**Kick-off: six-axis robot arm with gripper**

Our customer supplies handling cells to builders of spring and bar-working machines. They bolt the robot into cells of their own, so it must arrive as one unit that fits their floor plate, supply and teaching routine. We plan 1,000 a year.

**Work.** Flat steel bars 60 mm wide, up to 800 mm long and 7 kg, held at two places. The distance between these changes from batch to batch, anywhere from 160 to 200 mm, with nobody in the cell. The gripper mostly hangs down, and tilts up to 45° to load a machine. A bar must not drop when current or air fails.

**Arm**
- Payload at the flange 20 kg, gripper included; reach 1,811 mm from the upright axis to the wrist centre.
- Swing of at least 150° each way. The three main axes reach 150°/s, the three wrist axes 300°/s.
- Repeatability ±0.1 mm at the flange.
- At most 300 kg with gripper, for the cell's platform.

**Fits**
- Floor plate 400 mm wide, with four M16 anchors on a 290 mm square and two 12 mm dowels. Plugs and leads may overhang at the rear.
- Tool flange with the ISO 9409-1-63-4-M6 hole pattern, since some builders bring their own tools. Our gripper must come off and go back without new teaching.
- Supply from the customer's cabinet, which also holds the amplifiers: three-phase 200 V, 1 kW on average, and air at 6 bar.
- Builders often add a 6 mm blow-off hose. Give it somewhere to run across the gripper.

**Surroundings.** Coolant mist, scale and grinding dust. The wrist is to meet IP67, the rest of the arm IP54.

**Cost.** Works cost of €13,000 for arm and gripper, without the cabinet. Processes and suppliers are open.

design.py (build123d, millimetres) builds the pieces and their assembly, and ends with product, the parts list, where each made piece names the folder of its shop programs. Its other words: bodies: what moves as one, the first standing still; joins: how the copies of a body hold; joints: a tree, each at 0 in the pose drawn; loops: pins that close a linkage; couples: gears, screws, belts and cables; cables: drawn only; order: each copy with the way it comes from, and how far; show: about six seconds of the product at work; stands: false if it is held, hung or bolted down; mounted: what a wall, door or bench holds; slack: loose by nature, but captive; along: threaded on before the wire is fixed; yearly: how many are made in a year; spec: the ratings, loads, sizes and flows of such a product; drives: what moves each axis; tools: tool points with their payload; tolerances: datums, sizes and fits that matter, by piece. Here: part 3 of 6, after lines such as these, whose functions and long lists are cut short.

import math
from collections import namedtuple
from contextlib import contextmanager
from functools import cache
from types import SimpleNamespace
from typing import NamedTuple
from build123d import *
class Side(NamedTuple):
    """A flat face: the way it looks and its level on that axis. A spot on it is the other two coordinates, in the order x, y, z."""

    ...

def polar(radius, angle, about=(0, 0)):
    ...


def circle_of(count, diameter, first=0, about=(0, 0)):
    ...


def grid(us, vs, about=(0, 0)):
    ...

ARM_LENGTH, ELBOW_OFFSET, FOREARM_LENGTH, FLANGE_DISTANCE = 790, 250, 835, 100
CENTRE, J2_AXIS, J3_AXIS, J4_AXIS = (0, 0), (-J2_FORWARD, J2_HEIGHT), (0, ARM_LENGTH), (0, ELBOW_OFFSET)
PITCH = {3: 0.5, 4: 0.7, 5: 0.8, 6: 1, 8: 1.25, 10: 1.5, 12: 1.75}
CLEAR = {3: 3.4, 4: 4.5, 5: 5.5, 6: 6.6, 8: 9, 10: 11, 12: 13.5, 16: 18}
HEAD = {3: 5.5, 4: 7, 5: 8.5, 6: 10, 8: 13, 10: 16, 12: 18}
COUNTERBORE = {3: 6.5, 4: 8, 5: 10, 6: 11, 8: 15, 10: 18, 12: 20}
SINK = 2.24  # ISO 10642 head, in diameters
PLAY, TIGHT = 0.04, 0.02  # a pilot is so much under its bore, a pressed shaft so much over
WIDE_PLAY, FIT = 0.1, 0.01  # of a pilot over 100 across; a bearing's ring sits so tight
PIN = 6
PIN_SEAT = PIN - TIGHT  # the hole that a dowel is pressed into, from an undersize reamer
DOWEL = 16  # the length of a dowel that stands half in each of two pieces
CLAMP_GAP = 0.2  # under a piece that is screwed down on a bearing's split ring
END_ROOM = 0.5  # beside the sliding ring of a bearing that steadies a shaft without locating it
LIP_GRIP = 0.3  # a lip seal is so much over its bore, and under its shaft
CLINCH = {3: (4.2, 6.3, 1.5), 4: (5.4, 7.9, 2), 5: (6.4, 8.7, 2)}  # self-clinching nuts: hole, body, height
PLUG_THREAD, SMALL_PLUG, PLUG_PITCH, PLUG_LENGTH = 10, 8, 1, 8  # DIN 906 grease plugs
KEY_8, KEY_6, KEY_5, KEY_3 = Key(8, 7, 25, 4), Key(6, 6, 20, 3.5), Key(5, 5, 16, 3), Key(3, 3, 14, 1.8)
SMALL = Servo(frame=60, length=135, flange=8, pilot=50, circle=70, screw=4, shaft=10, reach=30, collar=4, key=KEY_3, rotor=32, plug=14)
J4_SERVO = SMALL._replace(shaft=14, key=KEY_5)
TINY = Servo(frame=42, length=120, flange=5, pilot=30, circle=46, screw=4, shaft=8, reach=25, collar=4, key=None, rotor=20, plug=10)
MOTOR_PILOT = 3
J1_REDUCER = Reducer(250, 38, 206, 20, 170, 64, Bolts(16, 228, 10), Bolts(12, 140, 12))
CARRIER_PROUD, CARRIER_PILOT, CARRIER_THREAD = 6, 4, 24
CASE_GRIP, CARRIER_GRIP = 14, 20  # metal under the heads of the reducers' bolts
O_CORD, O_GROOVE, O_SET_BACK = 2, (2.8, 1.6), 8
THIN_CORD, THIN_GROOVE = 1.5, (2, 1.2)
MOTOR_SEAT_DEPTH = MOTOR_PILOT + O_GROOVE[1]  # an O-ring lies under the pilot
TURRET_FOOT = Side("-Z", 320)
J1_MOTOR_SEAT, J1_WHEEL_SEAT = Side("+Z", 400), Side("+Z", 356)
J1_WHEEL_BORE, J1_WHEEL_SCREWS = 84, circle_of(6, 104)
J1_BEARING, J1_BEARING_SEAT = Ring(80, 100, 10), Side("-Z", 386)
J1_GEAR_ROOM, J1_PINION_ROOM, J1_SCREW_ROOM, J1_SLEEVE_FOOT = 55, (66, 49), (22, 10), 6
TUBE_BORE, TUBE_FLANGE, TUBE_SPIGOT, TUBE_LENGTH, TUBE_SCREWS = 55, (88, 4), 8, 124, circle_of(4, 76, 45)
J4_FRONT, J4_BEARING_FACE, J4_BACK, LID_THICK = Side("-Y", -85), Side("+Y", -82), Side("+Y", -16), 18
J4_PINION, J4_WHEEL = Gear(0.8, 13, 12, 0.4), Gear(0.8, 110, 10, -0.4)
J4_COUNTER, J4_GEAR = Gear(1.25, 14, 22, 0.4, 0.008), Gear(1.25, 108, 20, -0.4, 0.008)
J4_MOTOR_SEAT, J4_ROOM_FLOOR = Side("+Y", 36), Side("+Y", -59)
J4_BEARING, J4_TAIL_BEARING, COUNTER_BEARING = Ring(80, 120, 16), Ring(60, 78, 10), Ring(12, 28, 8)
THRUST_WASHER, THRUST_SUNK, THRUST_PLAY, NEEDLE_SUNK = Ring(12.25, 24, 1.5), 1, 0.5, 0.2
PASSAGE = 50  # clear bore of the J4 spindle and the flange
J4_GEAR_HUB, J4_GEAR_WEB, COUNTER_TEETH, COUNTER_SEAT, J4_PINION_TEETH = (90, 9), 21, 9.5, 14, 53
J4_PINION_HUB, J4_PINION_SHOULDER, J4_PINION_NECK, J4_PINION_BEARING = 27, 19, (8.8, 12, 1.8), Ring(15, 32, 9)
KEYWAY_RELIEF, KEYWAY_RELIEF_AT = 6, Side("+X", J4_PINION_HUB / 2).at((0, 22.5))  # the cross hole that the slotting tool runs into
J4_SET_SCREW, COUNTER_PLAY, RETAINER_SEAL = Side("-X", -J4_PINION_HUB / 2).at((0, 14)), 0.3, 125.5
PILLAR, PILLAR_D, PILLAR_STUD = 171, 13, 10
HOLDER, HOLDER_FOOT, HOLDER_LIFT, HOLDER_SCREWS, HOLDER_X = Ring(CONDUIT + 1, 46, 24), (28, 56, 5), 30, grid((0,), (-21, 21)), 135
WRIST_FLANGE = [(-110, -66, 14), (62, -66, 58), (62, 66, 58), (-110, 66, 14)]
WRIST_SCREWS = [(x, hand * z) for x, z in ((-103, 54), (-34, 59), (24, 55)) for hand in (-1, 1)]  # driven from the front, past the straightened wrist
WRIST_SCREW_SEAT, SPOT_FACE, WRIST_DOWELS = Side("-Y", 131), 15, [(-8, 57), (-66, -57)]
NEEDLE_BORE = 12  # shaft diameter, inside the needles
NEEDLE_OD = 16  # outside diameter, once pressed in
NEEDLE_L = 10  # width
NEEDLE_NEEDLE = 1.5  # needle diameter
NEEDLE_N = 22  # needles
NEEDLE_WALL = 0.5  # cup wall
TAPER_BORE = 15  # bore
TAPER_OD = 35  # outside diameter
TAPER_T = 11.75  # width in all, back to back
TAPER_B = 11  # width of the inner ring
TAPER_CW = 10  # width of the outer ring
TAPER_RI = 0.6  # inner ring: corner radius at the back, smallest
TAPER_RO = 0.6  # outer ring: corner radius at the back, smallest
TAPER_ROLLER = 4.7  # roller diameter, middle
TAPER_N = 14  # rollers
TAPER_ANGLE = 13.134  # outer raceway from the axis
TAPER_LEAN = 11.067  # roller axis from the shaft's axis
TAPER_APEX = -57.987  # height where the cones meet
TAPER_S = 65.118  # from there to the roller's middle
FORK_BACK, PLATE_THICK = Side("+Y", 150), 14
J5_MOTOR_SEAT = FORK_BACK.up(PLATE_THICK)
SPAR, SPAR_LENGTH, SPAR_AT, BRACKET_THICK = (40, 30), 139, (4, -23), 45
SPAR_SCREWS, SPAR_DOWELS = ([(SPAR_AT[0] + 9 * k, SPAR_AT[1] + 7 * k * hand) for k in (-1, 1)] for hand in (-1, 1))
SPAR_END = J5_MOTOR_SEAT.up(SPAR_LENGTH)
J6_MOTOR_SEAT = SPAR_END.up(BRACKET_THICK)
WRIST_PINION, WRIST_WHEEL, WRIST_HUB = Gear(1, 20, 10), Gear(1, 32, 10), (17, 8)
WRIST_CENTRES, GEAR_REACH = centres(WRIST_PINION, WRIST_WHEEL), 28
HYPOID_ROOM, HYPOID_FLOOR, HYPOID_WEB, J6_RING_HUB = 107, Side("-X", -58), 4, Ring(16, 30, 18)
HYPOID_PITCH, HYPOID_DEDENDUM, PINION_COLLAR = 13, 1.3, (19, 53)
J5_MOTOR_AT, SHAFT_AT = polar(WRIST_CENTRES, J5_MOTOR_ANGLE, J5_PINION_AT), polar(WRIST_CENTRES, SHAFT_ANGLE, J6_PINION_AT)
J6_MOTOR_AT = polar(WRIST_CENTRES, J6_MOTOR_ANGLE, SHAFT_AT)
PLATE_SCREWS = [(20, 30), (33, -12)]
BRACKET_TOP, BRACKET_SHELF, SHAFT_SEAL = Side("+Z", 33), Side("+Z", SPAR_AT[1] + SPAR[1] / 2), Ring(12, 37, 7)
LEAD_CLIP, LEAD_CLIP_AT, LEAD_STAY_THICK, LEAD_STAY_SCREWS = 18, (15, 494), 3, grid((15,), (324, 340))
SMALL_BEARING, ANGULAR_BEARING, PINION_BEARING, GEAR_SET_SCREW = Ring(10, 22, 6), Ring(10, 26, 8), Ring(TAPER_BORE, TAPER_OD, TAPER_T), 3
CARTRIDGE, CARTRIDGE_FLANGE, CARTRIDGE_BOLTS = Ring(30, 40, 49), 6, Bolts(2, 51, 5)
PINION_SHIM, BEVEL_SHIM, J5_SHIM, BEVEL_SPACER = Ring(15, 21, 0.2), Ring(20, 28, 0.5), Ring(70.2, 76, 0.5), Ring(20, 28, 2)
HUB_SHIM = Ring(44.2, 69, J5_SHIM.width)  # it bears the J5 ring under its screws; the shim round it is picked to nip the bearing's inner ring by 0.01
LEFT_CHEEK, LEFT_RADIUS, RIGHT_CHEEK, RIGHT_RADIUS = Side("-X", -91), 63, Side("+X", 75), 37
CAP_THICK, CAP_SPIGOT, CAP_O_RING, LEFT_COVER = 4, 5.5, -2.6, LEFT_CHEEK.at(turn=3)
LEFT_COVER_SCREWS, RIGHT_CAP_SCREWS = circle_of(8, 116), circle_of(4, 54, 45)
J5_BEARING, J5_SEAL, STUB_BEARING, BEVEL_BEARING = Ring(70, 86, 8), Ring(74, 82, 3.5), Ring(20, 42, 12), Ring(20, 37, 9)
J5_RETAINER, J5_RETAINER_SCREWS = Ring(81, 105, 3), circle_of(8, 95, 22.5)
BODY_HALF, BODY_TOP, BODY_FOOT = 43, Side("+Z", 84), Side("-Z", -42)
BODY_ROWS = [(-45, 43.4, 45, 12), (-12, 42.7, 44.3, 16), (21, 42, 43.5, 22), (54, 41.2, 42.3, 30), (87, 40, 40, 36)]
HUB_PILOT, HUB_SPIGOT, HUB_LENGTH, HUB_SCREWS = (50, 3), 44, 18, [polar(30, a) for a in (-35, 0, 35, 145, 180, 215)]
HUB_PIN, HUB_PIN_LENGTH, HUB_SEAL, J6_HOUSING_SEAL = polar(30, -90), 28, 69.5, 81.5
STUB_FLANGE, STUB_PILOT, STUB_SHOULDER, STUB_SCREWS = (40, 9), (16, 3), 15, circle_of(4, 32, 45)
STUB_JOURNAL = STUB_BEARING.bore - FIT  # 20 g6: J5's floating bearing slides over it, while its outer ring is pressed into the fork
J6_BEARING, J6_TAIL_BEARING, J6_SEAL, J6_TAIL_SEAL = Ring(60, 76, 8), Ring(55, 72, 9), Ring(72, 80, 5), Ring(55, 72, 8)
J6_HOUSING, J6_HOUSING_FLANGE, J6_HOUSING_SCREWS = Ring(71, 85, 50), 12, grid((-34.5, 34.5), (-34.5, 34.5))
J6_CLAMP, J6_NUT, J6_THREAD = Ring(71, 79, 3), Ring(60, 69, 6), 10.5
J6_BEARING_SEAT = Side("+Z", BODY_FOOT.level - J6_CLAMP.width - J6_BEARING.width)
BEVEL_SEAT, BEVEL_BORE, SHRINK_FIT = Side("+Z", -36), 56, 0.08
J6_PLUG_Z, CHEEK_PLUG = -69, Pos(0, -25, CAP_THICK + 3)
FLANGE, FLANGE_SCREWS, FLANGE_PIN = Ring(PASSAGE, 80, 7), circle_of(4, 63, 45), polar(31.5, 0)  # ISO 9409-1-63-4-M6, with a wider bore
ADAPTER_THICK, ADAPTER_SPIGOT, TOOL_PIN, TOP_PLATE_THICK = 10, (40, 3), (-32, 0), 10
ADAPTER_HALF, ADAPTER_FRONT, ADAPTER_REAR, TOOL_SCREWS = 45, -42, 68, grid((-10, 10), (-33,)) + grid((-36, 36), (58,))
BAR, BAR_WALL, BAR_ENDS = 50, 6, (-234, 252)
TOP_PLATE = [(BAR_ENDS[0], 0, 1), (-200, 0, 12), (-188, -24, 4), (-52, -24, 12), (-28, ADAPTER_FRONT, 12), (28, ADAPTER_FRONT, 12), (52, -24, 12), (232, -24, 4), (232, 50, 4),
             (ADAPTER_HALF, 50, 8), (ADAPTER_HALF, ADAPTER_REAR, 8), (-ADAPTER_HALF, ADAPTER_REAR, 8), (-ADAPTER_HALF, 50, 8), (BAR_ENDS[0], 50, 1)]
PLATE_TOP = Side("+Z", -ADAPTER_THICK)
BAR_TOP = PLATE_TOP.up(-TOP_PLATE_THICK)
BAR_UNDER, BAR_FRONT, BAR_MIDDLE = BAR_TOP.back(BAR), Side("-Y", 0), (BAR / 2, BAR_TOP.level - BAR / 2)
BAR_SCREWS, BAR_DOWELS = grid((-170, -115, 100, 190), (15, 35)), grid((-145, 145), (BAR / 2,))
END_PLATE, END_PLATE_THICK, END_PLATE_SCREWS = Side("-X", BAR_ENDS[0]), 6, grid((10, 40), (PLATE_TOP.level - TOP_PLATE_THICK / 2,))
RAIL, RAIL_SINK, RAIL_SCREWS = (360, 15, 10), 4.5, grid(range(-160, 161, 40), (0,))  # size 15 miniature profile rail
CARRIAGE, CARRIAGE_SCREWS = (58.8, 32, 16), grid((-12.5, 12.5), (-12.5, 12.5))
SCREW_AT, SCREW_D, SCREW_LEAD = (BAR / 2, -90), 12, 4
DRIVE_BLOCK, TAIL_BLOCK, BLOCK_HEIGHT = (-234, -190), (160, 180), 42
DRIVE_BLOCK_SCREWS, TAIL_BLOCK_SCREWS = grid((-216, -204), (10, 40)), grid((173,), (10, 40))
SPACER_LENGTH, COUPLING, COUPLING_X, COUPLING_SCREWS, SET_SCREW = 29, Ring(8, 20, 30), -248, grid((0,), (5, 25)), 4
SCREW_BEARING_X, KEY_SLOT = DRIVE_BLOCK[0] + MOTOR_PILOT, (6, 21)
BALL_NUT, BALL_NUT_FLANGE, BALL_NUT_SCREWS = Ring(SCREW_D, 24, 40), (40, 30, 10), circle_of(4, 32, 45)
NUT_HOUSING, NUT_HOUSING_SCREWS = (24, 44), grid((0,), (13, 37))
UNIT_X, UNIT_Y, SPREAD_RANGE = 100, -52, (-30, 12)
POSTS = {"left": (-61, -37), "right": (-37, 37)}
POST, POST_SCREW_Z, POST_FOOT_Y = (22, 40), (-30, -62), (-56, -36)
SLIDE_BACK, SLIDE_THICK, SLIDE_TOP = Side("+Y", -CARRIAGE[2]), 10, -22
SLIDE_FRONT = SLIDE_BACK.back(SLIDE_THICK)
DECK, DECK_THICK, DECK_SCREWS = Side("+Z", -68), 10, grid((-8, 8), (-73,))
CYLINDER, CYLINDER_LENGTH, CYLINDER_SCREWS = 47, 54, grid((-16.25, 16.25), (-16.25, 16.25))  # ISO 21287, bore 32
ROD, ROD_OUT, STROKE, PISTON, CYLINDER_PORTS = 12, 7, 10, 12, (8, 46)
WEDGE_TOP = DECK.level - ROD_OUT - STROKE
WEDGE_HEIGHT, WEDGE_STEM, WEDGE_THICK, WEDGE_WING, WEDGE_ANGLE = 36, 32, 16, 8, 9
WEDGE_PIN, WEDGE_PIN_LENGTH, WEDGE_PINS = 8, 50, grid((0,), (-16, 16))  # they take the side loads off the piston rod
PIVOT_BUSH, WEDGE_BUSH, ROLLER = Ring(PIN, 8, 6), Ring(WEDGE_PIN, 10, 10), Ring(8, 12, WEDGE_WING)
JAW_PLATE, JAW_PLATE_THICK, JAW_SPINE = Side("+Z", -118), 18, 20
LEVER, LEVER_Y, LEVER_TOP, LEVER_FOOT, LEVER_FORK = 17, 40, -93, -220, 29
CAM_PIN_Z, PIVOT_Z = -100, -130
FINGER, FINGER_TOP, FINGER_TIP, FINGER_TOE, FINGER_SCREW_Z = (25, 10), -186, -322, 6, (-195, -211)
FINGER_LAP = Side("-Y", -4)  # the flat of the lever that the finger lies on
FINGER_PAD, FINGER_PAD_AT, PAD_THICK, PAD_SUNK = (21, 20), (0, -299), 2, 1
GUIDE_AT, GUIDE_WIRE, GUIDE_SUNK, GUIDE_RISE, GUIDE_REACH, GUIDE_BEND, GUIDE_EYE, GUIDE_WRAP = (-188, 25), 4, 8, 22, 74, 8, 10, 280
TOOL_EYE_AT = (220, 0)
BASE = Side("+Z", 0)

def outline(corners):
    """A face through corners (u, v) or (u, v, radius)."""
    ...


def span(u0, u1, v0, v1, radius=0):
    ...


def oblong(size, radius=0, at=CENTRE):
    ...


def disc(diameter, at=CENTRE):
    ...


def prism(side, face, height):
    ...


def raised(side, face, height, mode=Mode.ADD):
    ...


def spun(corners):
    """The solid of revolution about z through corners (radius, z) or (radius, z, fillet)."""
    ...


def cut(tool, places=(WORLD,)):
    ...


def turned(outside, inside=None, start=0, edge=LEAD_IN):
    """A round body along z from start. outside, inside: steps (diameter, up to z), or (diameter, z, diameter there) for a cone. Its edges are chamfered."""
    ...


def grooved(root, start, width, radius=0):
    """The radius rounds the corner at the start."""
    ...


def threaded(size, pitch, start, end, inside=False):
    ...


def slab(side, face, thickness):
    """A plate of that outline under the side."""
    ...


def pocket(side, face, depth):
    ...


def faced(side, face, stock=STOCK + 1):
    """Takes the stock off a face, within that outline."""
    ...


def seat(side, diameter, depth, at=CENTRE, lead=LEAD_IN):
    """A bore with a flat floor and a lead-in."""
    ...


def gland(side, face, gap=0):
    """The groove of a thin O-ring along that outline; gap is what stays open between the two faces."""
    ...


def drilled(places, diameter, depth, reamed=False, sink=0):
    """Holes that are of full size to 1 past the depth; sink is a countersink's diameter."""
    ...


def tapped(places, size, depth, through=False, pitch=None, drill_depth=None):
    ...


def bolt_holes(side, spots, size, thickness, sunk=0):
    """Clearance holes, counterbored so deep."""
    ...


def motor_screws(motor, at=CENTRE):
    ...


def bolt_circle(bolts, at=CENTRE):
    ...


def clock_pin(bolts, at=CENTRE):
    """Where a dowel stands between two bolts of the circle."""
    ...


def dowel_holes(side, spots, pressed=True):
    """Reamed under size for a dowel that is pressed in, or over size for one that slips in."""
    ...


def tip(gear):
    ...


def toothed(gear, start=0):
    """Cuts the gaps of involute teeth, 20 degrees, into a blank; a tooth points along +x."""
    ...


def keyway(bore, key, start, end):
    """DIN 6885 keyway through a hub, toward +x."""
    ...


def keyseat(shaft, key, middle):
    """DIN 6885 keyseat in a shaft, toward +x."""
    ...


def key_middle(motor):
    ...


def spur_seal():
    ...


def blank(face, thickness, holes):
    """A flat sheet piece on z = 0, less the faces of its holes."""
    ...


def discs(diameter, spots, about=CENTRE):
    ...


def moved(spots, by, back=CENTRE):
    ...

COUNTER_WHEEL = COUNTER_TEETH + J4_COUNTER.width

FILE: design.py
COUNTER_REAR = J4_BACK.level - J4_ROOM_FLOOR.level + COUNTER_BEARING.width
COUNTER_KEY = (COUNTER_WHEEL + COUNTER_REAR) / 2


def make_j4_countershaft():
    journal, washer = COUNTER_BEARING, COUNTER_BEARING.width - THRUST_SUNK
    with BuildPart() as shaft:
        turned([(NEEDLE_BORE, washer + THRUST_WASHER.width), (15, COUNTER_TEETH), (tip(J4_COUNTER), COUNTER_WHEEL), (COUNTER_SEAT + TIGHT, COUNTER_REAR), (journal.bore, COUNTER_REAR + journal.width)],
               start=washer - NEEDLE_SUNK - NEEDLE_L + 2 * NEEDLE_WALL, edge=0.4)
        keyseat(COUNTER_SEAT, KEY_5, COUNTER_KEY)
        toothed(J4_COUNTER, COUNTER_TEETH)
    return shaft.part


def make_j4_counter_wheel():
    hub, length = 3.5, COUNTER_REAR - COUNTER_WHEEL - 1
    with BuildPart() as wheel:
        turned([(26, hub), (tip(J4_WHEEL), hub + J4_WHEEL.width), (26, length)], [(COUNTER_SEAT, length)])
        keyway(COUNTER_SEAT, KEY_5, 0, length)
        toothed(J4_WHEEL, hub)
    return wheel.part


def make_j4_pinion():
    """Keyed to the motor's shaft; a bearing of its own takes the tooth force."""
    neck, run_out, radius = J4_PINION_NECK
    journal, bore = J4_PINION_TEETH - run_out, SMALL.reach - SMALL.collar
    shoulder = journal - J4_PINION_BEARING.width
    with BuildPart() as pinion:
        turned([(J4_PINION_HUB, shoulder - 1), (J4_PINION_SHOULDER, shoulder), (J4_PINION_BEARING.bore, journal), (tip(J4_PINION), J4_PINION_TEETH + J4_PINION.width)], edge=0.3)
        grooved(neck, journal, run_out, radius)  # a hob of up to 50 runs out here
        drilled([BASE.back().at()], J4_SERVO.shaft, bore - 0.5, reamed=True)
        drilled([KEYWAY_RELIEF_AT], KEYWAY_RELIEF, (J4_PINION_HUB - J4_SERVO.shaft) / 2)
        keyway(J4_SERVO.shaft, J4_SERVO.key, -1, KEYWAY_RELIEF_AT.position.Z - 1.5)
        tapped([J4_SET_SCREW], 5, (J4_PINION_HUB - J4_SERVO.shaft) / 2 + 0.5, through=True)
        toothed(J4_PINION, J4_PINION_TEETH)
    return pinion.part


def make_pillar():
    with BuildPart() as pillar:
        turned([(6, 0), (PILLAR_D, PILLAR)], start=-PILLAR_STUD)
        grooved(4.6, -2, 2)
        threaded(6, PITCH[6], -PILLAR_STUD, -2)
        tapped([BASE.up(PILLAR).at()], 6, 14)
        drilled([Side("+X", PILLAR_D / 2).at((0, PILLAR - 28))], 5, PILLAR_D)  # for a tommy bar
    return pillar.part


# ================================================================ wrist drive
def wrist_gear(gear):
    diameter, hub = WRIST_HUB
    with BuildPart() as wheel:
        turned([(diameter, hub), (tip(gear), hub + gear.width)], [(SMALL.shaft, hub + gear.width)], edge=0.3)
        tapped([WRIST_SET_SCREW], GEAR_SET_SCREW, (diameter - SMALL.shaft) / 2 + 0.5, through=True)
        keyway(SMALL.shaft, KEY_3, 0, hub + gear.width)
        toothed(gear, hub)
    return wheel.part


WRIST_SET_SCREW = Side("-X", -WRIST_HUB[0] / 2).at((0, WRIST_HUB[1] / 2 - 0.5))
FRONT_GEARS, REAR_GEAR = (motor.level - GEAR_REACH - WRIST_HUB[1] for motor in (J5_MOTOR_SEAT, J6_MOTOR_SEAT))
GEAR_KEY = 10  # from a wrist gear's hub to the middle of its key
BRACKET_FRONT, BRACKET_FLOOR = SPAR_END.back(), J6_MOTOR_SEAT.back(PLATE_THICK)
BRACKET_PLUG = BRACKET_TOP.at((J6_MOTOR_AT[0], REAR_GEAR + 13))


def make_wrist_pinion():
    return wrist_gear(WRIST_PINION)


def make_wrist_wheel():
    return wrist_gear(WRIST_WHEEL)


def make_j6_drive_shaft():
    journal = SMALL_BEARING
    with BuildPart() as shaft:
        turned([(journal.bore, J5_MOTOR_SEAT.level), (SHAFT_SEAL.bore, REAR_GEAR), (journal.bore, BRACKET_FLOOR.level + journal.width)], start=FRONT_GEARS - 1)
        for gear in (FRONT_GEARS, REAR_GEAR):
            keyseat(journal.bore, KEY_3, gear + GEAR_KEY)
    return shaft.part


def small_motor_seat(side, at, depth):
    seat(side, SMALL.pilot, MOTOR_SEAT_DEPTH, at)
    seat(side.up(-MOTOR_SEAT_DEPTH), 24, depth - MOTOR_SEAT_DEPTH, at, lead=0)
    tapped(side.all(motor_screws(SMALL, at)), SMALL.screw, 9.5)


def make_motor_plate():
    side = J5_MOTOR_SEAT
    with BuildPart() as plate:
        slab(side, outline(WRIST_FLANGE), PLATE_THICK)
        small_motor_seat(side, J5_MOTOR_AT, PLATE_THICK + 1)
        seat(side, SMALL_BEARING.outside - FIT, SMALL_BEARING.width, SHAFT_AT)
        seat(side.up(-SMALL_BEARING.width), 18, PLATE_THICK - SMALL_BEARING.width + 1, SHAFT_AT, lead=0)
        bolt_holes(FORK_BACK.back(), SPAR_SCREWS, 6, PLATE_THICK, 6.5)
        dowel_holes(side, SPAR_DOWELS)
        bolt_holes(side, WRIST_SCREWS, 6, PLATE_THICK)
        bolt_holes(side, PLATE_SCREWS, 5, PLATE_THICK)
        drilled(side.all(WRIST_DOWELS), PIN, PLATE_THICK, reamed=True)
    return plate.part


def make_motor_spar():
    with BuildPart() as spar:
        raised(J5_MOTOR_SEAT, oblong(SPAR, 0, SPAR_AT), SPAR_LENGTH)
        for end in (J5_MOTOR_SEAT.back(), SPAR_END):
            faced(end, oblong((SPAR[0] + 10, SPAR[1] + 10), 0, SPAR_AT))
            tapped(end.all(SPAR_SCREWS), 6, 17)
            dowel_holes(end, SPAR_DOWELS, pressed=end is SPAR_END)
    return spar.part


def make_motor_bracket():
    """The closed grease room of J6's first gear pair: the wheel's bore is shut by a lip seal, the pinion's by the motor."""
    side, right, shelf, top = J6_MOTOR_SEAT, SPAR_AT[0] + SPAR[0] / 2, BRACKET_SHELF.level, BRACKET_TOP.level
    with BuildPart() as bracket:
        slab(side, outline([(-74, -45, 16), (-20, -45, 20), (right, shelf - SPAR[1], 2), (right, shelf, 2), (-9, shelf, 11), (-9, top, 6), (-74, top, 6)]), BRACKET_THICK)
        small_motor_seat(side, J6_MOTOR_AT, SMALL.reach + 2)
        bolt_holes(side, SPAR_SCREWS, 6, BRACKET_THICK)
        seat(BRACKET_FRONT, SHAFT_SEAL.outside, SHAFT_SEAL.width, SHAFT_AT)
        seat(BRACKET_FRONT.up(-SHAFT_SEAL.width), tip(WRIST_WHEEL) + 1, BRACKET_THICK - PLATE_THICK - SHAFT_SEAL.width, SHAFT_AT, lead=0)
        seat(BRACKET_FLOOR, SMALL_BEARING.outside, SMALL_BEARING.width + END_ROOM, SHAFT_AT)
        seat(BRACKET_FLOOR.up(-SMALL_BEARING.width - END_ROOM), 18, 1 - END_ROOM, SHAFT_AT, lead=0)
        dowel_holes(BRACKET_FRONT, SPAR_DOWELS, pressed=False)
        tapped([BRACKET_PLUG], SMALL_PLUG, PLUG_LENGTH + 2, pitch=PLUG_PITCH, drill_depth=22)
        tapped(BRACKET_SHELF.all(LEAD_STAY_SCREWS), 5, 11)
    return bracket.part


def make_lead_stay():
    (x, front), rear = LEAD_STAY_SCREWS[0], LEAD_CLIP_AT[1]
    sheet = blank(span(x - 10, x + 10, front - 9, rear + 9, 4), LEAD_STAY_THICK, discs(CLEAR[5], LEAD_STAY_SCREWS))
    with BuildPart() as stay:
        add(sheet)
        tapped([BASE.up(LEAD_STAY_THICK).at(LEAD_CLIP_AT)], 5, LEAD_STAY_THICK, through=True)
    return stay.part


def make_pinion_cartridge():
    """Holds a hypoid pinion's two taper roller bearings back to back; its flange is screwed down on the floor of the spur room."""
    back, bore, width = BASE.up(CARTRIDGE.width), PINION_BEARING.outside - FIT, PINION_BEARING.width
    with BuildPart() as cartridge:
        turned([(CARTRIDGE.outside - PLAY / 2, back.level - CARTRIDGE_FLANGE), (CARTRIDGE_BOLTS.circle + 13, back.level)], [(bore, width), (CARTRIDGE.bore, back.level - width), (bore, back.level)], edge=0.4)
        pocket(back, (oblong((110, 100), 7) - outline([(35, 0, 6), (0, 28, 22), (-35, 0, 6), (0, -28, 22)])).faces()[0], CARTRIDGE_FLANGE + 0.5)
        bolt_holes(back, circle_of(2, CARTRIDGE_BOLTS.circle), CARTRIDGE_BOLTS.size, CARTRIDGE_FLANGE)
    return cartridge.part


def make_j5_hub():
    pilot, deep = HUB_PILOT
    bearing, bore, seated = -HYPOID_FLOOR.level - BODY_HALF, BEVEL_BEARING.outside - FIT, BEVEL_SHIM.width + BEVEL_BEARING.width
    shoulder = BASE.up(bearing)
    with BuildPart() as hub:
        turned([(pilot - PLAY, 0), (J5_SEAL.bore - 1.5, 2, J5_SEAL.bore), (J5_SEAL.bore, bearing - J5_BEARING.width), (J5_BEARING.bore, shoulder.level), (HUB_SPIGOT - PLAY, HUB_LENGTH)],
               [(bore, seated - deep), (BEVEL_BEARING.outside - 4, HUB_LENGTH - seated), (bore, HUB_LENGTH)], -deep, edge=0.3)
        bolt_holes(shoulder, HUB_SCREWS, 5, shoulder.level)
        drilled([shoulder.at(HUB_PIN)], PIN, shoulder.level, reamed=True)
    return hub.part


def make_j5_ring_shim():
    return blank(disc(J5_SHIM.outside), J5_SHIM.width, [disc(J5_SHIM.bore)])


def make_j5_hub_shim():
    return blank(disc(HUB_SHIM.outside), HUB_SHIM.width, [disc(HUB_SHIM.bore), *(disc(CLEAR[5], at) for at in HUB_SCREWS), disc(CLEAR[PIN], HUB_PIN)])


def make_j5_retainer():
    sheet = blank(disc(J5_RETAINER.outside), J5_RETAINER.width, [disc(J5_RETAINER.bore)])
    with BuildPart() as retainer:
        add(sheet)
        drilled(BASE.up(J5_RETAINER.width).all(J5_RETAINER_SCREWS), CLEAR[3], J5_RETAINER.width, sink=3 * SINK)
    return retainer.part


def make_j5_stub():
    flange, thick = STUB_FLANGE
    with BuildPart() as stub:
        turned([(STUB_PILOT[0] - PLAY, 0), (flange, thick), (24, STUB_SHOULDER), (STUB_JOURNAL, STUB_SHOULDER + STUB_BEARING.width - 0.5)], start=-STUB_PILOT[1])
        bolt_holes(BASE.back(), STUB_SCREWS, 4, thick)
    return stub.part


def make_j6_ring_nut():
    with BuildPart() as nut:
        turned([(J6_NUT.outside, J6_NUT.width)], [(J6_NUT.bore, J6_NUT.width)], edge=0.3)
        threaded(J6_NUT.bore, 1, 0, J6_NUT.width, inside=True)
        drilled([Rot(0, 0, 90 * k) * Side("+X", J6_NUT.outside / 2).at((0, 4)) for k in range(4)], 2.5, 1.5)  # for a hook spanner
    return nut.part


def make_j6_clamp_ring():
    with BuildPart() as ring:
        turned([(J6_BEARING.outside - PLAY, 0), (J6_CLAMP.outside - PLAY, J6_CLAMP.width)], [(J6_CLAMP.bore, J6_CLAMP.width)], -J6_CLAMP.width, edge=0.4)
    return ring.part


# ================================================================ wrist covers, J6 housing and flange
def make_gear_cheek_cover():
    with BuildPart() as cover:
        turned([(HYPOID_ROOM - WIDE_PLAY, 0), (2 * LEFT_RADIUS - 1, CAP_THICK), (104, CAP_THICK + 3, 86)], start=-CAP_SPIGOT, edge=0.8)
        grooved(HYPOID_ROOM - 2 * O_GROOVE[1], CAP_O_RING - O_GROOVE[0] / 2, O_GROOVE[0])
        bolt_holes(BASE.up(CAP_THICK), LEFT_COVER_SCREWS, 4, CAP_THICK)
        tapped([CHEEK_PLUG], SMALL_PLUG, CHEEK_PLUG.position.Z + CAP_SPIGOT, through=True, pitch=PLUG_PITCH)
    return cover.part


def make_bearing_cheek_cap():
    with BuildPart() as cap:
        turned([(STUB_BEARING.outside - PLAY, 0), (2 * RIGHT_RADIUS - 4, CAP_THICK), (44, CAP_THICK + 2, 36)], start=-4, edge=1)
        bolt_holes(BASE.up(CAP_THICK), RIGHT_CAP_SCREWS, 4, CAP_THICK)
    return cap.part


J6_PLUG = Side("-Y", -J6_HOUSING.outside / 2).at((0, J6_PLUG_Z))


def make_j6_housing():
    top, foot = BODY_FOOT.up(CLAMP_GAP).back(), BODY_FOOT.up(J6_HOUSING.width)
    with BuildPart() as housing:
        slab(foot, oblong((2 * BODY_HALF, 2 * BODY_ROWS[0][2]), BODY_ROWS[0][3]), top.level - foot.level)
        pocket(foot, (oblong((134, 134), 12) - disc(J6_HOUSING.outside)).faces()[0], J6_HOUSING.width - J6_HOUSING_FLANGE)
        seat(foot, J6_SEAL.outside, J6_SEAL.width)
        seat(foot.up(-J6_SEAL.width), J6_SEAL.bore + 2, 9, lead=0)
        seat(foot.up(-J6_SEAL.width - 9), J6_HOUSING.bore, 26, lead=0)
        seat(top, J6_BEARING.outside, top.level - J6_BEARING_SEAT.level)
        bolt_holes(top, J6_HOUSING_SCREWS, 5, J6_HOUSING_FLANGE)
        gland(top, disc(J6_HOUSING_SEAL), CLAMP_GAP)
        tapped([J6_PLUG], SMALL_PLUG, 7.5, through=True, pitch=PLUG_PITCH)
    return housing.part


def make_tool_flange():
    face = Side("-Z", -FLANGE_DISTANCE)
    with BuildPart() as flange:
        turned([(FLANGE.outside, face.level + FLANGE.width), (J6_SEAL.bore, face.level + 20), (J6_BEARING.bore + 5, J6_BEARING_SEAT.level), (J6_BEARING.bore, BEVEL_SEAT.level),
                (BEVEL_BORE + SHRINK_FIT, BEVEL_SEAT.level + 16), (BEVEL_BORE + SHRINK_FIT, BEVEL_SEAT.level + 18, J6_TAIL_BEARING.bore), (J6_TAIL_BEARING.bore, BODY_TOP.level)], [(PASSAGE, BODY_TOP.level)], face.level)
        threaded(J6_NUT.bore, 1, BEVEL_SEAT.level, BEVEL_SEAT.level - J6_THREAD)
        tapped(face.all(FLANGE_SCREWS), 6, 13)
        drilled([face.at(FLANGE_PIN)], PIN, DOWEL / 2 + 1, reamed=True)
    return flange.part


# ================================================================ tool
def make_tool_adapter():
    """A plate with a pilot on each side: one for the flange's bore, one for the tool."""
    pilot, high = ADAPTER_SPIGOT
    top, foot, waste = BASE.up(high), BASE.back(ADAPTER_THICK + high), span(-ADAPTER_HALF - 12, ADAPTER_HALF + 12, ADAPTER_FRONT - 12, ADAPTER_REAR + 12, 12)
    with BuildPart() as adapter:
        slab(top, span(-ADAPTER_HALF, ADAPTER_HALF, ADAPTER_FRONT, ADAPTER_REAR, 8), top.level - foot.level)
        for side, diameter in ((top, PASSAGE), (foot, pilot)):
            pocket(side, (waste - disc(diameter - PLAY)).faces()[0], high)
        seat(top, 30, top.level - foot.level + 1, lead=0)
        bolt_holes(BASE, FLANGE_SCREWS, 6, ADAPTER_THICK)
        tapped(BASE.all(TOOL_SCREWS), 6, ADAPTER_THICK + high, through=True)
        drilled(BASE.all([FLANGE_PIN, TOOL_PIN]), PIN_SEAT, ADAPTER_THICK, reamed=True)
    return adapter.part


def make_top_plate():
    under = BAR_TOP.back()
    with BuildPart() as plate:
        slab(under, outline(TOP_PLATE), TOP_PLATE_THICK)
        seat(PLATE_TOP, ADAPTER_SPIGOT[0], ADAPTER_SPIGOT[1] + 1)
        drilled(under.all(FLANGE_SCREWS), COUNTERBORE[6], TOP_PLATE_THICK)  # room for the heads
        bolt_holes(under, BAR_SCREWS + TOOL_SCREWS, 6, TOP_PLATE_THICK)
        drilled([under.at(TOOL_PIN)], PIN + TIGHT, TOP_PLATE_THICK, reamed=True)
        drilled(under.all(BAR_DOWELS), PIN_SEAT, TOP_PLATE_THICK, reamed=True)
        tapped([under.at(TOOL_EYE_AT)], 6, TOP_PLATE_THICK, through=True)
        tapped([under.at(GUIDE_AT)], GUIDE_WIRE, TOP_PLATE_THICK, through=True)
        tapped(END_PLATE.all(END_PLATE_SCREWS), 4, 8)
    return plate.part


def make_end_plate():
    outer = END_PLATE.up(END_PLATE_THICK)
    with BuildPart() as plate:
        slab(outer, span(0, BAR, BAR_UNDER.level + 2, PLATE_TOP.level, 2), END_PLATE_THICK)
        bolt_holes(outer, END_PLATE_SCREWS, 4, END_PLATE_THICK)
    return plate.part


BAR_SWIVEL = BAR_FRONT.back(BAR).at((0, BAR_MIDDLE[1]), 90)  # close to the J6 axis


def make_crossbar():
    start, length = Side("+X", BAR_ENDS[0]), BAR_ENDS[1] - BAR_ENDS[0]
    with BuildPart() as bar:
        raised(start, oblong((BAR, BAR), 0, BAR_MIDDLE), length)
        raised(start, oblong((BAR - 2 * BAR_WALL,) * 2, 0, BAR_MIDDLE), length, Mode.SUBTRACT)
        tapped(BAR_TOP.all(BAR_SCREWS), 6, BAR_WALL, through=True)
        drilled(BAR_TOP.all(BAR_DOWELS), PIN + TIGHT, BAR_WALL, reamed=True)
        tapped(BAR_FRONT.all(moved(RAIL_SCREWS, (0, BAR_MIDDLE[1]))), 3, BAR_WALL, through=True)
        tapped([*BAR_UNDER.all(DRIVE_BLOCK_SCREWS + TAIL_BLOCK_SCREWS), *(BAR_SWIVEL * Pos(spot) for spot in HOLDER_SCREWS)], 5, BAR_WALL, through=True)
    return bar.part


BLOCK_FOOT = BAR_UNDER.up(BLOCK_HEIGHT)
BLOCK_OUTLINE = [(0, BLOCK_FOOT.level, 3), (BAR, BLOCK_FOOT.level, 3), (BAR, BAR_UNDER.level), (0, BAR_UNDER.level)]

def make_drive_block():
    outer, inner = Side("-X", DRIVE_BLOCK[0]), Side("+X", DRIVE_BLOCK[1])
    with BuildPart() as block:
        slab(outer, outline(BLOCK_OUTLINE), inner.level - outer.level)
        drilled([outer.at(SCREW_AT)], 21, inner.level - outer.level - ANGULAR_BEARING.width)
        seat(outer, TINY.pilot, MOTOR_PILOT, SCREW_AT)
        for side in (outer.up(-MOTOR_PILOT), inner):
            seat(side, ANGULAR_BEARING.outside - FIT, ANGULAR_BEARING.width, SCREW_AT)
        tapped(outer.all(motor_screws(TINY, SCREW_AT)), TINY.screw, 9)
        bolt_holes(BLOCK_FOOT, DRIVE_BLOCK_SCREWS, 5, BLOCK_HEIGHT, 8)
    return block.part


def make_tail_block():
    inner = Side("-X", TAIL_BLOCK[0])
    with BuildPart() as block:
        slab(inner, outline(BLOCK_OUTLINE), TAIL_BLOCK[1] - TAIL_BLOCK[0])
        seat(inner, SMALL_BEARING.outside - FIT, SMALL_BEARING.width + 2, SCREW_AT)
        bolt_holes(BLOCK_FOOT, TAIL_BLOCK_SCREWS, 5, BLOCK_HEIGHT, 8)
    return block.part


def make_coupling_housing():
    """It takes the motor's pilot at one end, and repeats it at the other."""
    spigot = MOTOR_PILOT - 0.5
    top = BASE.up(SPACER_LENGTH + spigot)
    with BuildPart() as housing:
        slab(top, oblong((TINY.frame, TINY.frame), 4), top.level)
        pocket(top, (oblong((70, 70), 7) - disc(TINY.pilot - PLAY)).faces()[0], spigot)
        seat(top, COUPLING.outside + 4, top.level + 1, lead=0)
        seat(BASE.back(), TINY.pilot, MOTOR_PILOT + 0.5)
        bolt_holes(BASE.up(SPACER_LENGTH), motor_screws(TINY), TINY.screw, SPACER_LENGTH)
        pocket(Side("-X", -TINY.frame / 2), oblong(KEY_SLOT, KEY_SLOT[0] / 2, (0, SPACER_LENGTH / 2)), 10)  # the key reaches the coupling's screws
    return housing.part


def make_nut_housing():
    long, wide = NUT_HOUSING
    face = Side("-X", -long / 2)
    with BuildPart() as housing:
        slab(face, span(SCREW_AT[0] - wide / 2, SCREW_AT[0] + wide / 2, JAW_PLATE.level, BAR_UNDER.level - 2, 2), long)
        seat(face, BALL_NUT.outside, long + 1, SCREW_AT)
        tapped(face.all(moved(BALL_NUT_SCREWS, SCREW_AT)), 4, 11.5)
        tapped(JAW_PLATE.back().all(NUT_HOUSING_SCREWS), 5, 10)
    return housing.part


def slide_plate(hand):
    posts = POSTS[hand]
    with BuildPart() as plate:
        slab(SLIDE_FRONT, span(posts[0] - POST[0] / 2, 48, DECK.level - DECK_THICK, SLIDE_TOP, 2), SLIDE_THICK)
        bolt_holes(SLIDE_FRONT, moved(CARRIAGE_SCREWS, (0, BAR_MIDDLE[1])), 3, SLIDE_THICK, 3.5)
        bolt_holes(SLIDE_FRONT, grid(posts, POST_SCREW_Z) + DECK_SCREWS, 5, SLIDE_THICK)
    return plate.part


def make_left_slide_plate():
    return slide_plate("left")


def make_right_slide_plate():
    return slide_plate("right")


def make_cylinder_deck():
    with BuildPart() as deck:
        slab(DECK, span(-CYLINDER / 2, CYLINDER / 2, UNIT_Y - CYLINDER / 2, SLIDE_FRONT.level, 2), DECK_THICK)
        seat(DECK, 22, DECK_THICK + 1, (0, UNIT_Y))
        tapped(DECK.all(moved(CYLINDER_SCREWS, (0, UNIT_Y))), 5, DECK_THICK, through=True)
        tapped(SLIDE_FRONT.back().all(DECK_SCREWS), 5, 11.5)
    return deck.part


def make_unit_post():
    wide, deep = POST
    back = SLIDE_FRONT.back()
    with BuildPart() as post:
        slab(back, span(-wide / 2, wide / 2, JAW_PLATE.level, SLIDE_TOP + 1, 2), deep)
        tapped(back.all(grid((0,), POST_SCREW_Z)), 5, 11.5)
        tapped(JAW_PLATE.back().all(grid((0,), POST_FOOT_Y)), 5, 10)
    return post.part


def pivot_plate(hand):
    posts, s = POSTS[hand], JAW_SPINE
    left, right, front, rear = posts[0] - POST[0] / 2, posts[1] + POST[0] / 2, SLIDE_FRONT.level - POST[1], SLIDE_FRONT.level
    nose, tail = UNIT_Y - LEVER_Y - 22, SCREW_AT[0] + NUT_HOUSING[1] / 2
    right_wing = [(s, front, 9), (right, front, 3), (right, rear, 3), (s, rear, 9)] if right > s else []
    with BuildPart() as plate:
        slab(JAW_PLATE, outline([(-s, nose, 6), (s, nose, 6), *right_wing, (s, tail, 3), (-s, tail, 3), (-s, rear, 9), (left, rear, 3), (left, front, 3), (-s, front, 9)]), JAW_PLATE_THICK)
        for at in grid((0,), (-LEVER_Y, LEVER_Y), (0, UNIT_Y)):
            pocket(JAW_PLATE, oblong((LEVER + 0.2, 28), 6.5, at), JAW_PLATE_THICK + 1)
        drilled([JAW_PLATE.at((0, UNIT_Y))], COUNTERBORE[8], JAW_PLATE_THICK)
        drilled(JAW_PLATE.all(moved(WEDGE_PINS, (0, UNIT_Y))), WEDGE_PIN - TIGHT, JAW_PLATE_THICK, reamed=True)
        bolt_holes(JAW_PLATE, grid(posts, POST_FOOT_Y) + NUT_HOUSING_SCREWS, 5, JAW_PLATE_THICK)
        drilled(Side("+X", s).all(grid((-LEVER_Y, LEVER_Y), (PIVOT_Z,), (UNIT_Y, 0))), PIN_SEAT, 2 * s, reamed=True)
    return plate.part


def make_left_pivot_plate():
    return pivot_plate("left")


def make_right_pivot_plate():
    return pivot_plate("right")


def wedge_slots():
    wide = ROLLER.outside + 0.06
    return [Pos(hand * LEVER_Y, CAM_PIN_Z) * Rot(0, 0, -hand * WEDGE_ANGLE) * oblong((wide, STROKE + wide + 1.4), wide / 2, (0, -STROKE / 2)) for hand in (-1, 1)]


def make_wedge():
    """Going down on its two pins, it spreads the levers' rollers by its slots, and so closes the fingers."""
    half, top, foot, stem = LEVER_Y + 11, WEDGE_TOP - 4.5, WEDGE_TOP - WEDGE_HEIGHT, WEDGE_TOP - WEDGE_STEM
    side, step = Side("+X", WEDGE_THICK / 2), (WEDGE_THICK - WEDGE_WING) / 2
    wing = [(29, stem, 6), (34, foot, 3), (half, foot, 3), (half, top, 3), (6.5, top, 3.2), (6.5, WEDGE_TOP)]
    with BuildPart() as wedge:
        slab(side, outline(wing + [(-y, *rest) for y, *rest in wing[::-1]]), WEDGE_THICK)
        for hand, slot in zip((-1, 1), wedge_slots()):
            for face in (side, side.back(WEDGE_THICK)):
                pocket(face, oblong((44, 54), 7, (hand * (LEVER_Y + 6), (top + foot) / 2)), step)
            pocket(side.up(-step), slot, WEDGE_WING + 1)
        drilled([BASE.up(WEDGE_TOP).at()], CLEAR[8], WEDGE_STEM)
        drilled(BASE.up(top).all(WEDGE_PINS), WEDGE_BUSH.outside, top - stem)
    return wedge.part


def make_cam_roller():
    with BuildPart() as roller:
        turned([(ROLLER.outside, ROLLER.width)], edge=0.3)
        drilled([BASE.up(ROLLER.width).at()], ROLLER.bore, ROLLER.width, reamed=True)
    return roller.part


def make_finger_lever():
    """Drawn for the rear finger: +y is outward."""
    r = LEVER / 2
    with BuildPart() as lever:
        turned([(LEVER, LEVER_TOP)], start=LEVER_FOOT, edge=1)
        for side in (Side("+Y", r), Side("-Y", -r)):
            pocket(side, span(-WEDGE_WING / 2 - 0.2, WEDGE_WING / 2 + 0.2, LEVER_TOP - LEVER_FORK - 2.5, LEVER_TOP + 10, 3.2), r + 0.3)
        pocket(Side("-Y", -r), span(-18, 18, LEVER_FOOT - 10, FINGER_TOP, 7), r + FINGER_LAP.level)
        drilled(Side("+X", r).all(grid((0,), (CAM_PIN_Z,))), PIN_SEAT, LEVER, reamed=True)
        drilled(Side("+X", r).all(grid((0,), (PIVOT_Z,))), PIVOT_BUSH.outside, LEVER, reamed=True)
        tapped(FINGER_LAP.all(grid((0,), FINGER_SCREW_Z)), 5, r - FINGER_LAP.level, through=True)
    return lever.part


def make_finger():
    wide, thick = FINGER
    toe, lap = -thick - FINGER_TOE, FINGER_LAP.level
    with BuildPart() as finger:
        slab(Side("+X", wide / 2), outline([(lap, FINGER_TOP), (-thick, FINGER_TOP, 1), (-thick, FINGER_TIP + 10, 5.5), (toe, FINGER_TIP + 4, 1), (toe, FINGER_TIP, 1), (0, FINGER_TIP, 4),
                                            (0, LEVER_FOOT - 8), (lap, LEVER_FOOT - 3, 6)]), wide)
        bolt_holes(FINGER_LAP.back(), grid((0,), FINGER_SCREW_Z), 5, thick + lap)
        pocket(Side("-Y", -thick), oblong([size + 0.2 for size in FINGER_PAD], 3.2, FINGER_PAD_AT), PAD_SUNK)
    return finger.part


def make_finger_pad():
    return blank(oblong(FINGER_PAD, 3.5), PAD_THICK, [])


GUIDE_CRANK = math.degrees(math.acos(GUIDE_BEND / (GUIDE_BEND + GUIDE_EYE)))  # it centres the eye on the arm
GUIDE_ARM = GUIDE_REACH - (GUIDE_BEND + GUIDE_EYE) * math.sin(math.radians(GUIDE_CRANK))


def make_hose_guide():
    """A wire arm that ends in an open eye."""
    crank, eye = (-GUIDE_ARM, GUIDE_RISE - GUIDE_BEND), (-GUIDE_REACH, GUIDE_RISE)
    with BuildPart() as guide:
        with BuildLine(Plane.XZ) as path:
            FilletPolyline((0, -GUIDE_SUNK), (0, GUIDE_RISE), (-GUIDE_ARM, GUIDE_RISE), radius=GUIDE_BEND)
            ThreePointArc(*(polar(GUIDE_BEND, 90 + GUIDE_CRANK * k / 2, crank) for k in range(3)))
            ThreePointArc(*(polar(GUIDE_EYE, GUIDE_CRANK - 90 - GUIDE_WRAP * k / 2, eye) for k in range(3)))
        with BuildSketch(Plane.XY.offset(-GUIDE_SUNK)):
            Circle(GUIDE_WIRE / 2)
        sweep(path=path.wire())
    return guide.part


# ================================================================ bought parts
def sleeve(bore, outside, start, end):
    return spun([(bore / 2, start), (outside / 2, start), (outside / 2, end), (bore / 2, end)])


def plain_holes(side, spots, diameter, depth):
    cut(sleeve(0, diameter, -depth, 0), side.all(spots))


def socket(top, flats, depth):
    raised(BASE.up(top), hexagon(flats), -depth, Mode.SUBTRACT)


def make_screw(kind, size, length):
    r, point = size / 2, min(0.12 * size, 0.6)
    head, top = {"Cap": ([(r, 0), (HEAD[size] / 2, 0), (HEAD[size] / 2, 0.9 * size), (HEAD[size] / 2 - 0.1 * size, size)], size),
                 "Button": ([(r, 0), (0.95 * size, 0), (0.95 * size, 0.1 * size), (0.75 * size, 0.36 * size), (0.4 * size, 0.55 * size)], 0.55 * size),
                 "Countersunk": ([(r, r - SINK * r), (SINK * r, 0)], 0), "Set": ([(r, 0)], 0)}[kind]
    with BuildPart() as screw:
        add(spun([(0, -length), (r - point, -length), (r, point - length), *head, (0, top)]))
        socket(top, size * (0.8 if kind == "Cap" else 0.55), size * (0.55 if kind == "Cap" else 0.4))
    return screw.part


def make_pin(length, diameter=PIN):
    r = diameter / 2
    return spun([(0, 0), (r - 0.4, 0), (r, 1), (r, length - 1), (r - 0.4, length), (0, length)])


def make_pull_dowel():
    with BuildPart() as pin:
        add(make_pin(HUB_PIN_LENGTH))
        plain_holes(BASE.up(HUB_PIN_LENGTH), [CENTRE], 4, 6)
    return pin.part


def make_diamond_pin(length, shank):
    """Above its pressed shank it is relieved, and bears only toward +y and -y."""
    tight, loose = PIN / 2, (PIN - PLAY) / 2
    with BuildPart() as pin:
        add(spun([(0, 0), (tight - 0.4, 0), (tight, 1), (tight, shank - 0.5), (loose, shank - 0.2), (loose, length - 1), (loose - 0.4, length), (0, length)]))
        raised(BASE.up(shank), (disc(2 * PIN) - outline([(0.35 * PIN, 0), (0, 0.7 * PIN), (-0.35 * PIN, 0), (0, -0.7 * PIN)])).faces()[0], length, Mode.SUBTRACT)
    return pin.part


def make_key(key):
    return prism(Side("+X", 0), oblong((key.width, key.length), key.width / 2), key.height)


def make_ring(ring):
    return sleeve(ring.bore, ring.outside, 0, ring.width)


def make_buffer(ring):
    with BuildPart() as buffer:
        turned([(ring.outside, ring.width)], [(ring.bore, ring.width)], edge=1.2)
    return buffer.part


def make_bush(ring):
    """As it sits: tight in its bore, and free on its pin."""
    return sleeve(ring.bore + PLAY, ring.outside + PLAY, 0, ring.width)


def make_lock_nut(ring):
    with BuildPart() as nut:
        add(make_ring(ring))
        cut(prism(BASE, oblong((1.6, ring.outside / 10 + 1), 0, (ring.outside / 2, 0)), ring.width), [Rot(0, 0, 90 * k) for k in range(4)])
    return nut.part


def make_nut():
    with BuildPart() as nut:
        raised(BASE, outline(circle_of(6, 8.08)), 3.2)
        cut(sleeve(0, GUIDE_WIRE, 0, 3.2))
    return nut.part


def make_race(ring, outer):
    middle, z = (ring.bore + ring.outside) / 4, ring.width / 2
    ridge, gap = min(0.3 * ring.width, (ring.outside - ring.bore) / 7), (ring.outside - ring.bore) / 16
    edge, land, crest = (ring.outside / 2, middle + gap, middle + ridge + 0.06) if outer else ((ring.bore - FIT) / 2, middle - gap, middle + ridge)
    half = min(crest - land, z - 0.4)
    eased = edge + (-0.3 if outer else 0.3)
    return spun([(edge, 0.3), (eased, 0), (land, 0), (land, z - half), (crest, z), (land, z + half), (land, ring.width), (eased, ring.width), (edge, ring.width - 0.3)])


def make_needle_cup():
    with BuildPart() as cup:
        Cylinder(NEEDLE_OD / 2, NEEDLE_L)
        fillet(cup.edges().filter_by(GeomType.CIRCLE), 0.8 * NEEDLE_WALL)  # drawn and rolled over
        Cylinder(NEEDLE_OD / 2 - NEEDLE_WALL, NEEDLE_L - 2 * NEEDLE_WALL, mode=Mode.SUBTRACT)
        Cylinder(NEEDLE_BORE / 2 + 0.2 * NEEDLE_NEEDLE, NEEDLE_L / 2, align=(Align.CENTER, Align.CENTER, Align.MIN), mode=Mode.SUBTRACT)  # open at the top alone
    return Pos(0, 0, NEEDLE_L / 2) * cup.part


def make_needle_needles():
    middle, room = (NEEDLE_BORE + NEEDLE_NEEDLE) / 2, NEEDLE_L - 2 * NEEDLE_WALL
    with BuildPart() as needles:
        Cylinder(middle + 0.25 * NEEDLE_NEEDLE, room - 0.2)  # the cage
        Cylinder(middle - 0.2 * NEEDLE_NEEDLE, room, mode=Mode.SUBTRACT)
        with PolarLocations(middle, NEEDLE_N):
            Cylinder(NEEDLE_NEEDLE / 2 - 0.01, room - 0.4 * NEEDLE_NEEDLE - 0.6)
    return Pos(0, 0, NEEDLE_L / 2) * needles.part


def make_taper_outer_ring():
    slope = math.tan(math.radians(TAPER_ANGLE))
    with BuildPart() as ring:
        Cylinder(TAPER_OD / 2, TAPER_CW, align=(Align.CENTER, Align.CENTER, Align.MIN))
        fillet(ring.edges().filter_by(GeomType.CIRCLE).sort_by(Axis.Z)[0], TAPER_RO)
        Cone(0.04 - TAPER_APEX * slope, 0.04 + (TAPER_CW - TAPER_APEX) * slope, TAPER_CW, align=(Align.CENTER, Align.CENTER, Align.MIN), mode=Mode.SUBTRACT)
    return ring.part


def make_taper_inner_ring():
    half = math.radians(TAPER_ANGLE - TAPER_LEAN)  # the roller's own taper
    slope = math.tan(math.radians(TAPER_LEAN) - half)
    long = 0.68 * TAPER_B
    low, high = TAPER_T - 0.87 * TAPER_B, TAPER_T - 0.19 * TAPER_B  # the raceway lies between two ribs
    r_low, r_high = (low - TAPER_APEX) * slope + 0.05, (high - TAPER_APEX) * slope + 0.05
    cage = (TAPER_BORE + TAPER_OD) / 4 + 0.2 * TAPER_ROLLER
    flare = 0.41 * TAPER_B * math.tan(math.radians(TAPER_LEAN))
    with BuildPart() as ring:
        with Locations((0, 0, (low + high) / 2)):
            Cone(cage - flare, cage + flare, 0.82 * TAPER_B)
            Cone(cage - flare - 0.12 * TAPER_ROLLER, cage + flare - 0.12 * TAPER_ROLLER, 0.82 * TAPER_B, mode=Mode.SUBTRACT)
        with Locations(*[Rot(0, 0, 360 * k / TAPER_N) * Pos(0, 0, TAPER_APEX) * Rot(0, TAPER_LEAN, 0) * Pos(0, 0, TAPER_S) for k in range(TAPER_N)]):
            Cone((TAPER_S - long / 2) * math.tan(half), (TAPER_S + long / 2) * math.tan(half), long)
        with BuildSketch(Plane.XZ):
            Polygon((TAPER_BORE / 2, TAPER_T - TAPER_B), (r_low + 0.12 * TAPER_ROLLER, TAPER_T - TAPER_B), (r_low + 0.12 * TAPER_ROLLER, low), (r_low, low), (r_high, high),
                    (r_high + 0.35 * TAPER_ROLLER, high), (r_high + 0.35 * TAPER_ROLLER, TAPER_T), (TAPER_BORE / 2, TAPER_T), align=None)
        revolve(axis=Axis.Z)
        fillet(ring.edges().filter_by(GeomType.CIRCLE).group_by(Axis.Z)[-1].sort_by(SortBy.RADIUS)[0], TAPER_RI)
    return ring.part


def make_lip_seal(ring):
    r, room = (ring.bore - LIP_GRIP) / 2, (ring.outside - ring.bore) / 2 + LIP_GRIP
    shape = [(0.2, 0), (1, 0), (1, 1), (0.75, 1), (0.75, 0.3), (0.4, 0.3), (0.4, 0.9), (0.2, 0.9), (0, 0.75), (0, 0.65), (0.2, 0.3)]
    return spun([(r + a * room, b * ring.width) for a, b in shape])


def make_o_ring(bore):
    """Stretched into its groove, under a bore of that size, which squeezes it by a fifth."""
    with BuildPart() as ring:
        Torus((bore - O_GROOVE[1]) / 2, O_CORD / 2)
    return ring.part


def make_face_ring(middle, cord):
    with BuildPart() as ring:
        Torus(middle / 2, cord / 2)
    return ring.part


def make_spur_room_ring():
    """A round O-ring, laid into the groove round the spur gears."""
    path = spur_seal().outer_wire()
    with BuildPart() as ring:
        with BuildSketch(Plane(path @ 0, z_dir=path % 0)):
            Circle(THIN_CORD / 2)
        sweep(path=path)
    return ring.part


def make_grease_plug(size):
    with BuildPart() as plug:
        add(sleeve(0, size, -PLUG_LENGTH, 0))
        socket(0, size / 2, PLUG_LENGTH / 2)
    return plug.part


def make_clinch_nut(size):
    hole, body, height = CLINCH[size]
    return spun([(size / 2, -0.9), (hole / 2, -0.9), (hole / 2, 0), (body / 2, 0), (body / 2, height), (size / 2, height)])


def encoder_length(motor):
    return round(motor.length / 6)


def plug_span(motor):
    """From where to where the power and encoder plugs lie along the motor."""
    rear = encoder_length(motor) - motor.length + 4
    return rear, rear + 1.6 * motor.plug


def make_motor_case(motor):
    """Flange on z = 0, shaft toward +z, plugs toward +x."""
    rear, half = encoder_length(motor) - motor.length, motor.frame / 2
    flat = min(half, (motor.circle - HEAD[motor.screw]) / 2 - 1) * math.sqrt(2) - half
    with BuildPart() as case:
        raised(BASE, oblong((motor.frame, motor.frame), motor.frame / 11), -motor.flange)
        raised(BASE, outline([(half, -flat), (half, flat), (flat, half), (-flat, half), (-half, flat), (-half, -flat), (-flat, -half), (flat, -half)]), rear)
        raised(BASE, disc(motor.pilot - PLAY), MOTOR_PILOT)
        for hand in (0,) if motor is TINY else (-1, 1):
            raised(Side("+X", half - 3), span(hand * 0.55 * motor.plug - 0.45 * motor.plug, hand * 0.55 * motor.plug + 0.45 * motor.plug, *plug_span(motor), 2), motor.plug + 3)
        cut(spun([(r + 0.05 + 0.45 * (r > motor.shaft), z) if r else (r, z) for r, z in rotor_profile(motor, 1)] + [(0, motor.collar)]))
        plain_holes(BASE, motor_screws(motor), CLEAR[motor.screw], motor.flange)
    return case.part


def rotor_profile(motor, room=0):
    journal, rotor, front, back = motor.shaft * 0.65, motor.rotor / 2, room - motor.flange - 8, -0.6 * motor.length - room
    return [(0, back - 16), (journal, back - 16), (journal, back), (rotor, back), (rotor, front), (journal, front), (journal, motor.collar)]


def make_motor_rotor(motor):
    r = (motor.shaft - PLAY / 2) / 2
    with BuildPart() as rotor:
        add(spun([*rotor_profile(motor), (r, motor.collar), (r, motor.reach - 0.5), (r - 0.5, motor.reach), (0, motor.reach)]))
        if motor.key:
            keyseat(motor.shaft, motor.key, key_middle(motor))
        if motor.frame > SMALL.frame:
            plain_holes(BASE.up(motor.reach), [CENTRE], motor.screw, 2.5 * motor.screw)
    return rotor.part


def make_motor_encoder(motor):
    r, rear = 0.42 * motor.frame, -motor.length
    return spun([(0, rear), (r, rear, motor.frame / 14), (r, rear + encoder_length(motor)), (0, rear + encoder_length(motor))])


def main_bearings(reducer, play):
    """The line between case and carrier, with the ridges of the two angular contact bearings."""
    r, low, high = reducer.carrier / 2 - PLAY / 2 + play, -reducer.pilot_length, reducer.flange
    return [(r, low), *[p for z in (low + 9, high - 9) for p in ((r, z - 4), (r + 4, z), (r, z + 4))], (r, high)]


def make_reducer_case(reducer):
    """Its seating face lies on z = 0, the output toward +z."""
    r, pilot, bolts = reducer.outside / 2, reducer.pilot / 2 - WIDE_PLAY / 2, reducer.case_bolts
    with BuildPart() as case:
        add(spun([*main_bearings(reducer, 0.05), (r - 1, reducer.flange), (r, reducer.flange - 1), (r, 0), (pilot, 0), (pilot, 1 - reducer.pilot_length), (pilot - 1, -reducer.pilot_length)]))
        cut(sleeve(reducer.pilot - 2 * O_GROOVE[1], reducer.pilot + 1, -O_SET_BACK - O_GROOVE[0] / 2, O_GROOVE[0] / 2 - O_SET_BACK))
        plain_holes(BASE.up(reducer.flange), bolt_circle(bolts), CLEAR[bolts.size], reducer.flange)
        plain_holes(BASE.up(reducer.flange), bolt_circle(bolts), COUNTERBORE[bolts.size], reducer.flange - CASE_GRIP)
        plain_holes(BASE.back(), [clock_pin(bolts)], PIN_SEAT, DOWEL / 2 + 1)
    return case.part


def make_reducer_carrier(reducer):
    face, r = BASE.up(reducer.flange + CARRIER_PROUD), reducer.carrier / 2 - PLAY / 2
    with BuildPart() as carrier:
        add(spun([(reducer.bore / 2, -reducer.pilot_length), *main_bearings(reducer, 0)[:-1], (r, face.level - 0.5), (r - 0.5, face.level), (reducer.bore / 2, face.level)]))
        plain_holes(face, bolt_circle(reducer.carrier_bolts), reducer.carrier_bolts.size, CARRIER_THREAD)
        plain_holes(face, [clock_pin(reducer.carrier_bolts)], PIN_SEAT, DOWEL / 2 + 1)
        if reducer is J1_REDUCER:
            plain_holes(face, TUBE_SCREWS, 5, 12)
            plain_holes(BASE.up(-J1_SLEEVE_FOOT), [CENTRE], J1_BEARING.bore + 0.1, reducer.pilot_length)
    return carrier.part


def make_j1_input_sleeve():
    foot, seat_z, r, pilot = TURRET_FOOT.level + J1_SLEEVE_FOOT + 0.05, J1_BEARING_SEAT.level - J1_BEARING.width, J1_BEARING.bore / 2, (J1_WHEEL_BORE - PLAY) / 2
    wheel, bore = J1_WHEEL_SEAT.level, J1_REDUCER.bore / 2
    with BuildPart() as gear:
        add(spun([(bore, foot), (r, foot), (r, wheel - 8), (58, wheel - 8), (58, wheel), (pilot, wheel), (pilot, seat_z), (r, seat_z), (r, J1_BEARING_SEAT.level), (bore, J1_BEARING_SEAT.level)]))
        plain_holes(J1_WHEEL_SEAT, J1_WHEEL_SCREWS, 5, 8)
    return gear.part


def make_input_gear(reducer, motor, length):
    hub, nose, bore, bolt = reducer.bore / 2 - 1, motor.shaft / 2, motor.shaft / 2, CLEAR[motor.screw] / 2
    with BuildPart() as gear:
        add(spun([(bore, motor.collar), (hub, motor.collar), (hub, motor.reach + 8), (nose, motor.reach + 14), (nose, length), (bolt, length), (bolt, motor.reach + 1), (bore, motor.reach + 1)]))
        keyway(motor.shaft, motor.key, motor.collar, motor.reach)
    return gear.part


def spiral_gaps(hypoid, top):
    """Marks the teeth of a hypoid ring; they lean to the side of their pinion."""
    middle = (hypoid.inside + hypoid.outside) / 4
    gap = Pos(middle, 0, top) * Rot(0, 0, math.copysign(30, hypoid.offset)) * prism(Side("+X", -9), outline([(-1.2, 0.1), (-0.7, -HYPOID_DEDENDUM), (0.7, -HYPOID_DEDENDUM), (1.2, 0.1)]), 18)
    cut(gap, [Rot(0, 0, 360 * k / hypoid.teeth) for k in range(hypoid.teeth)])
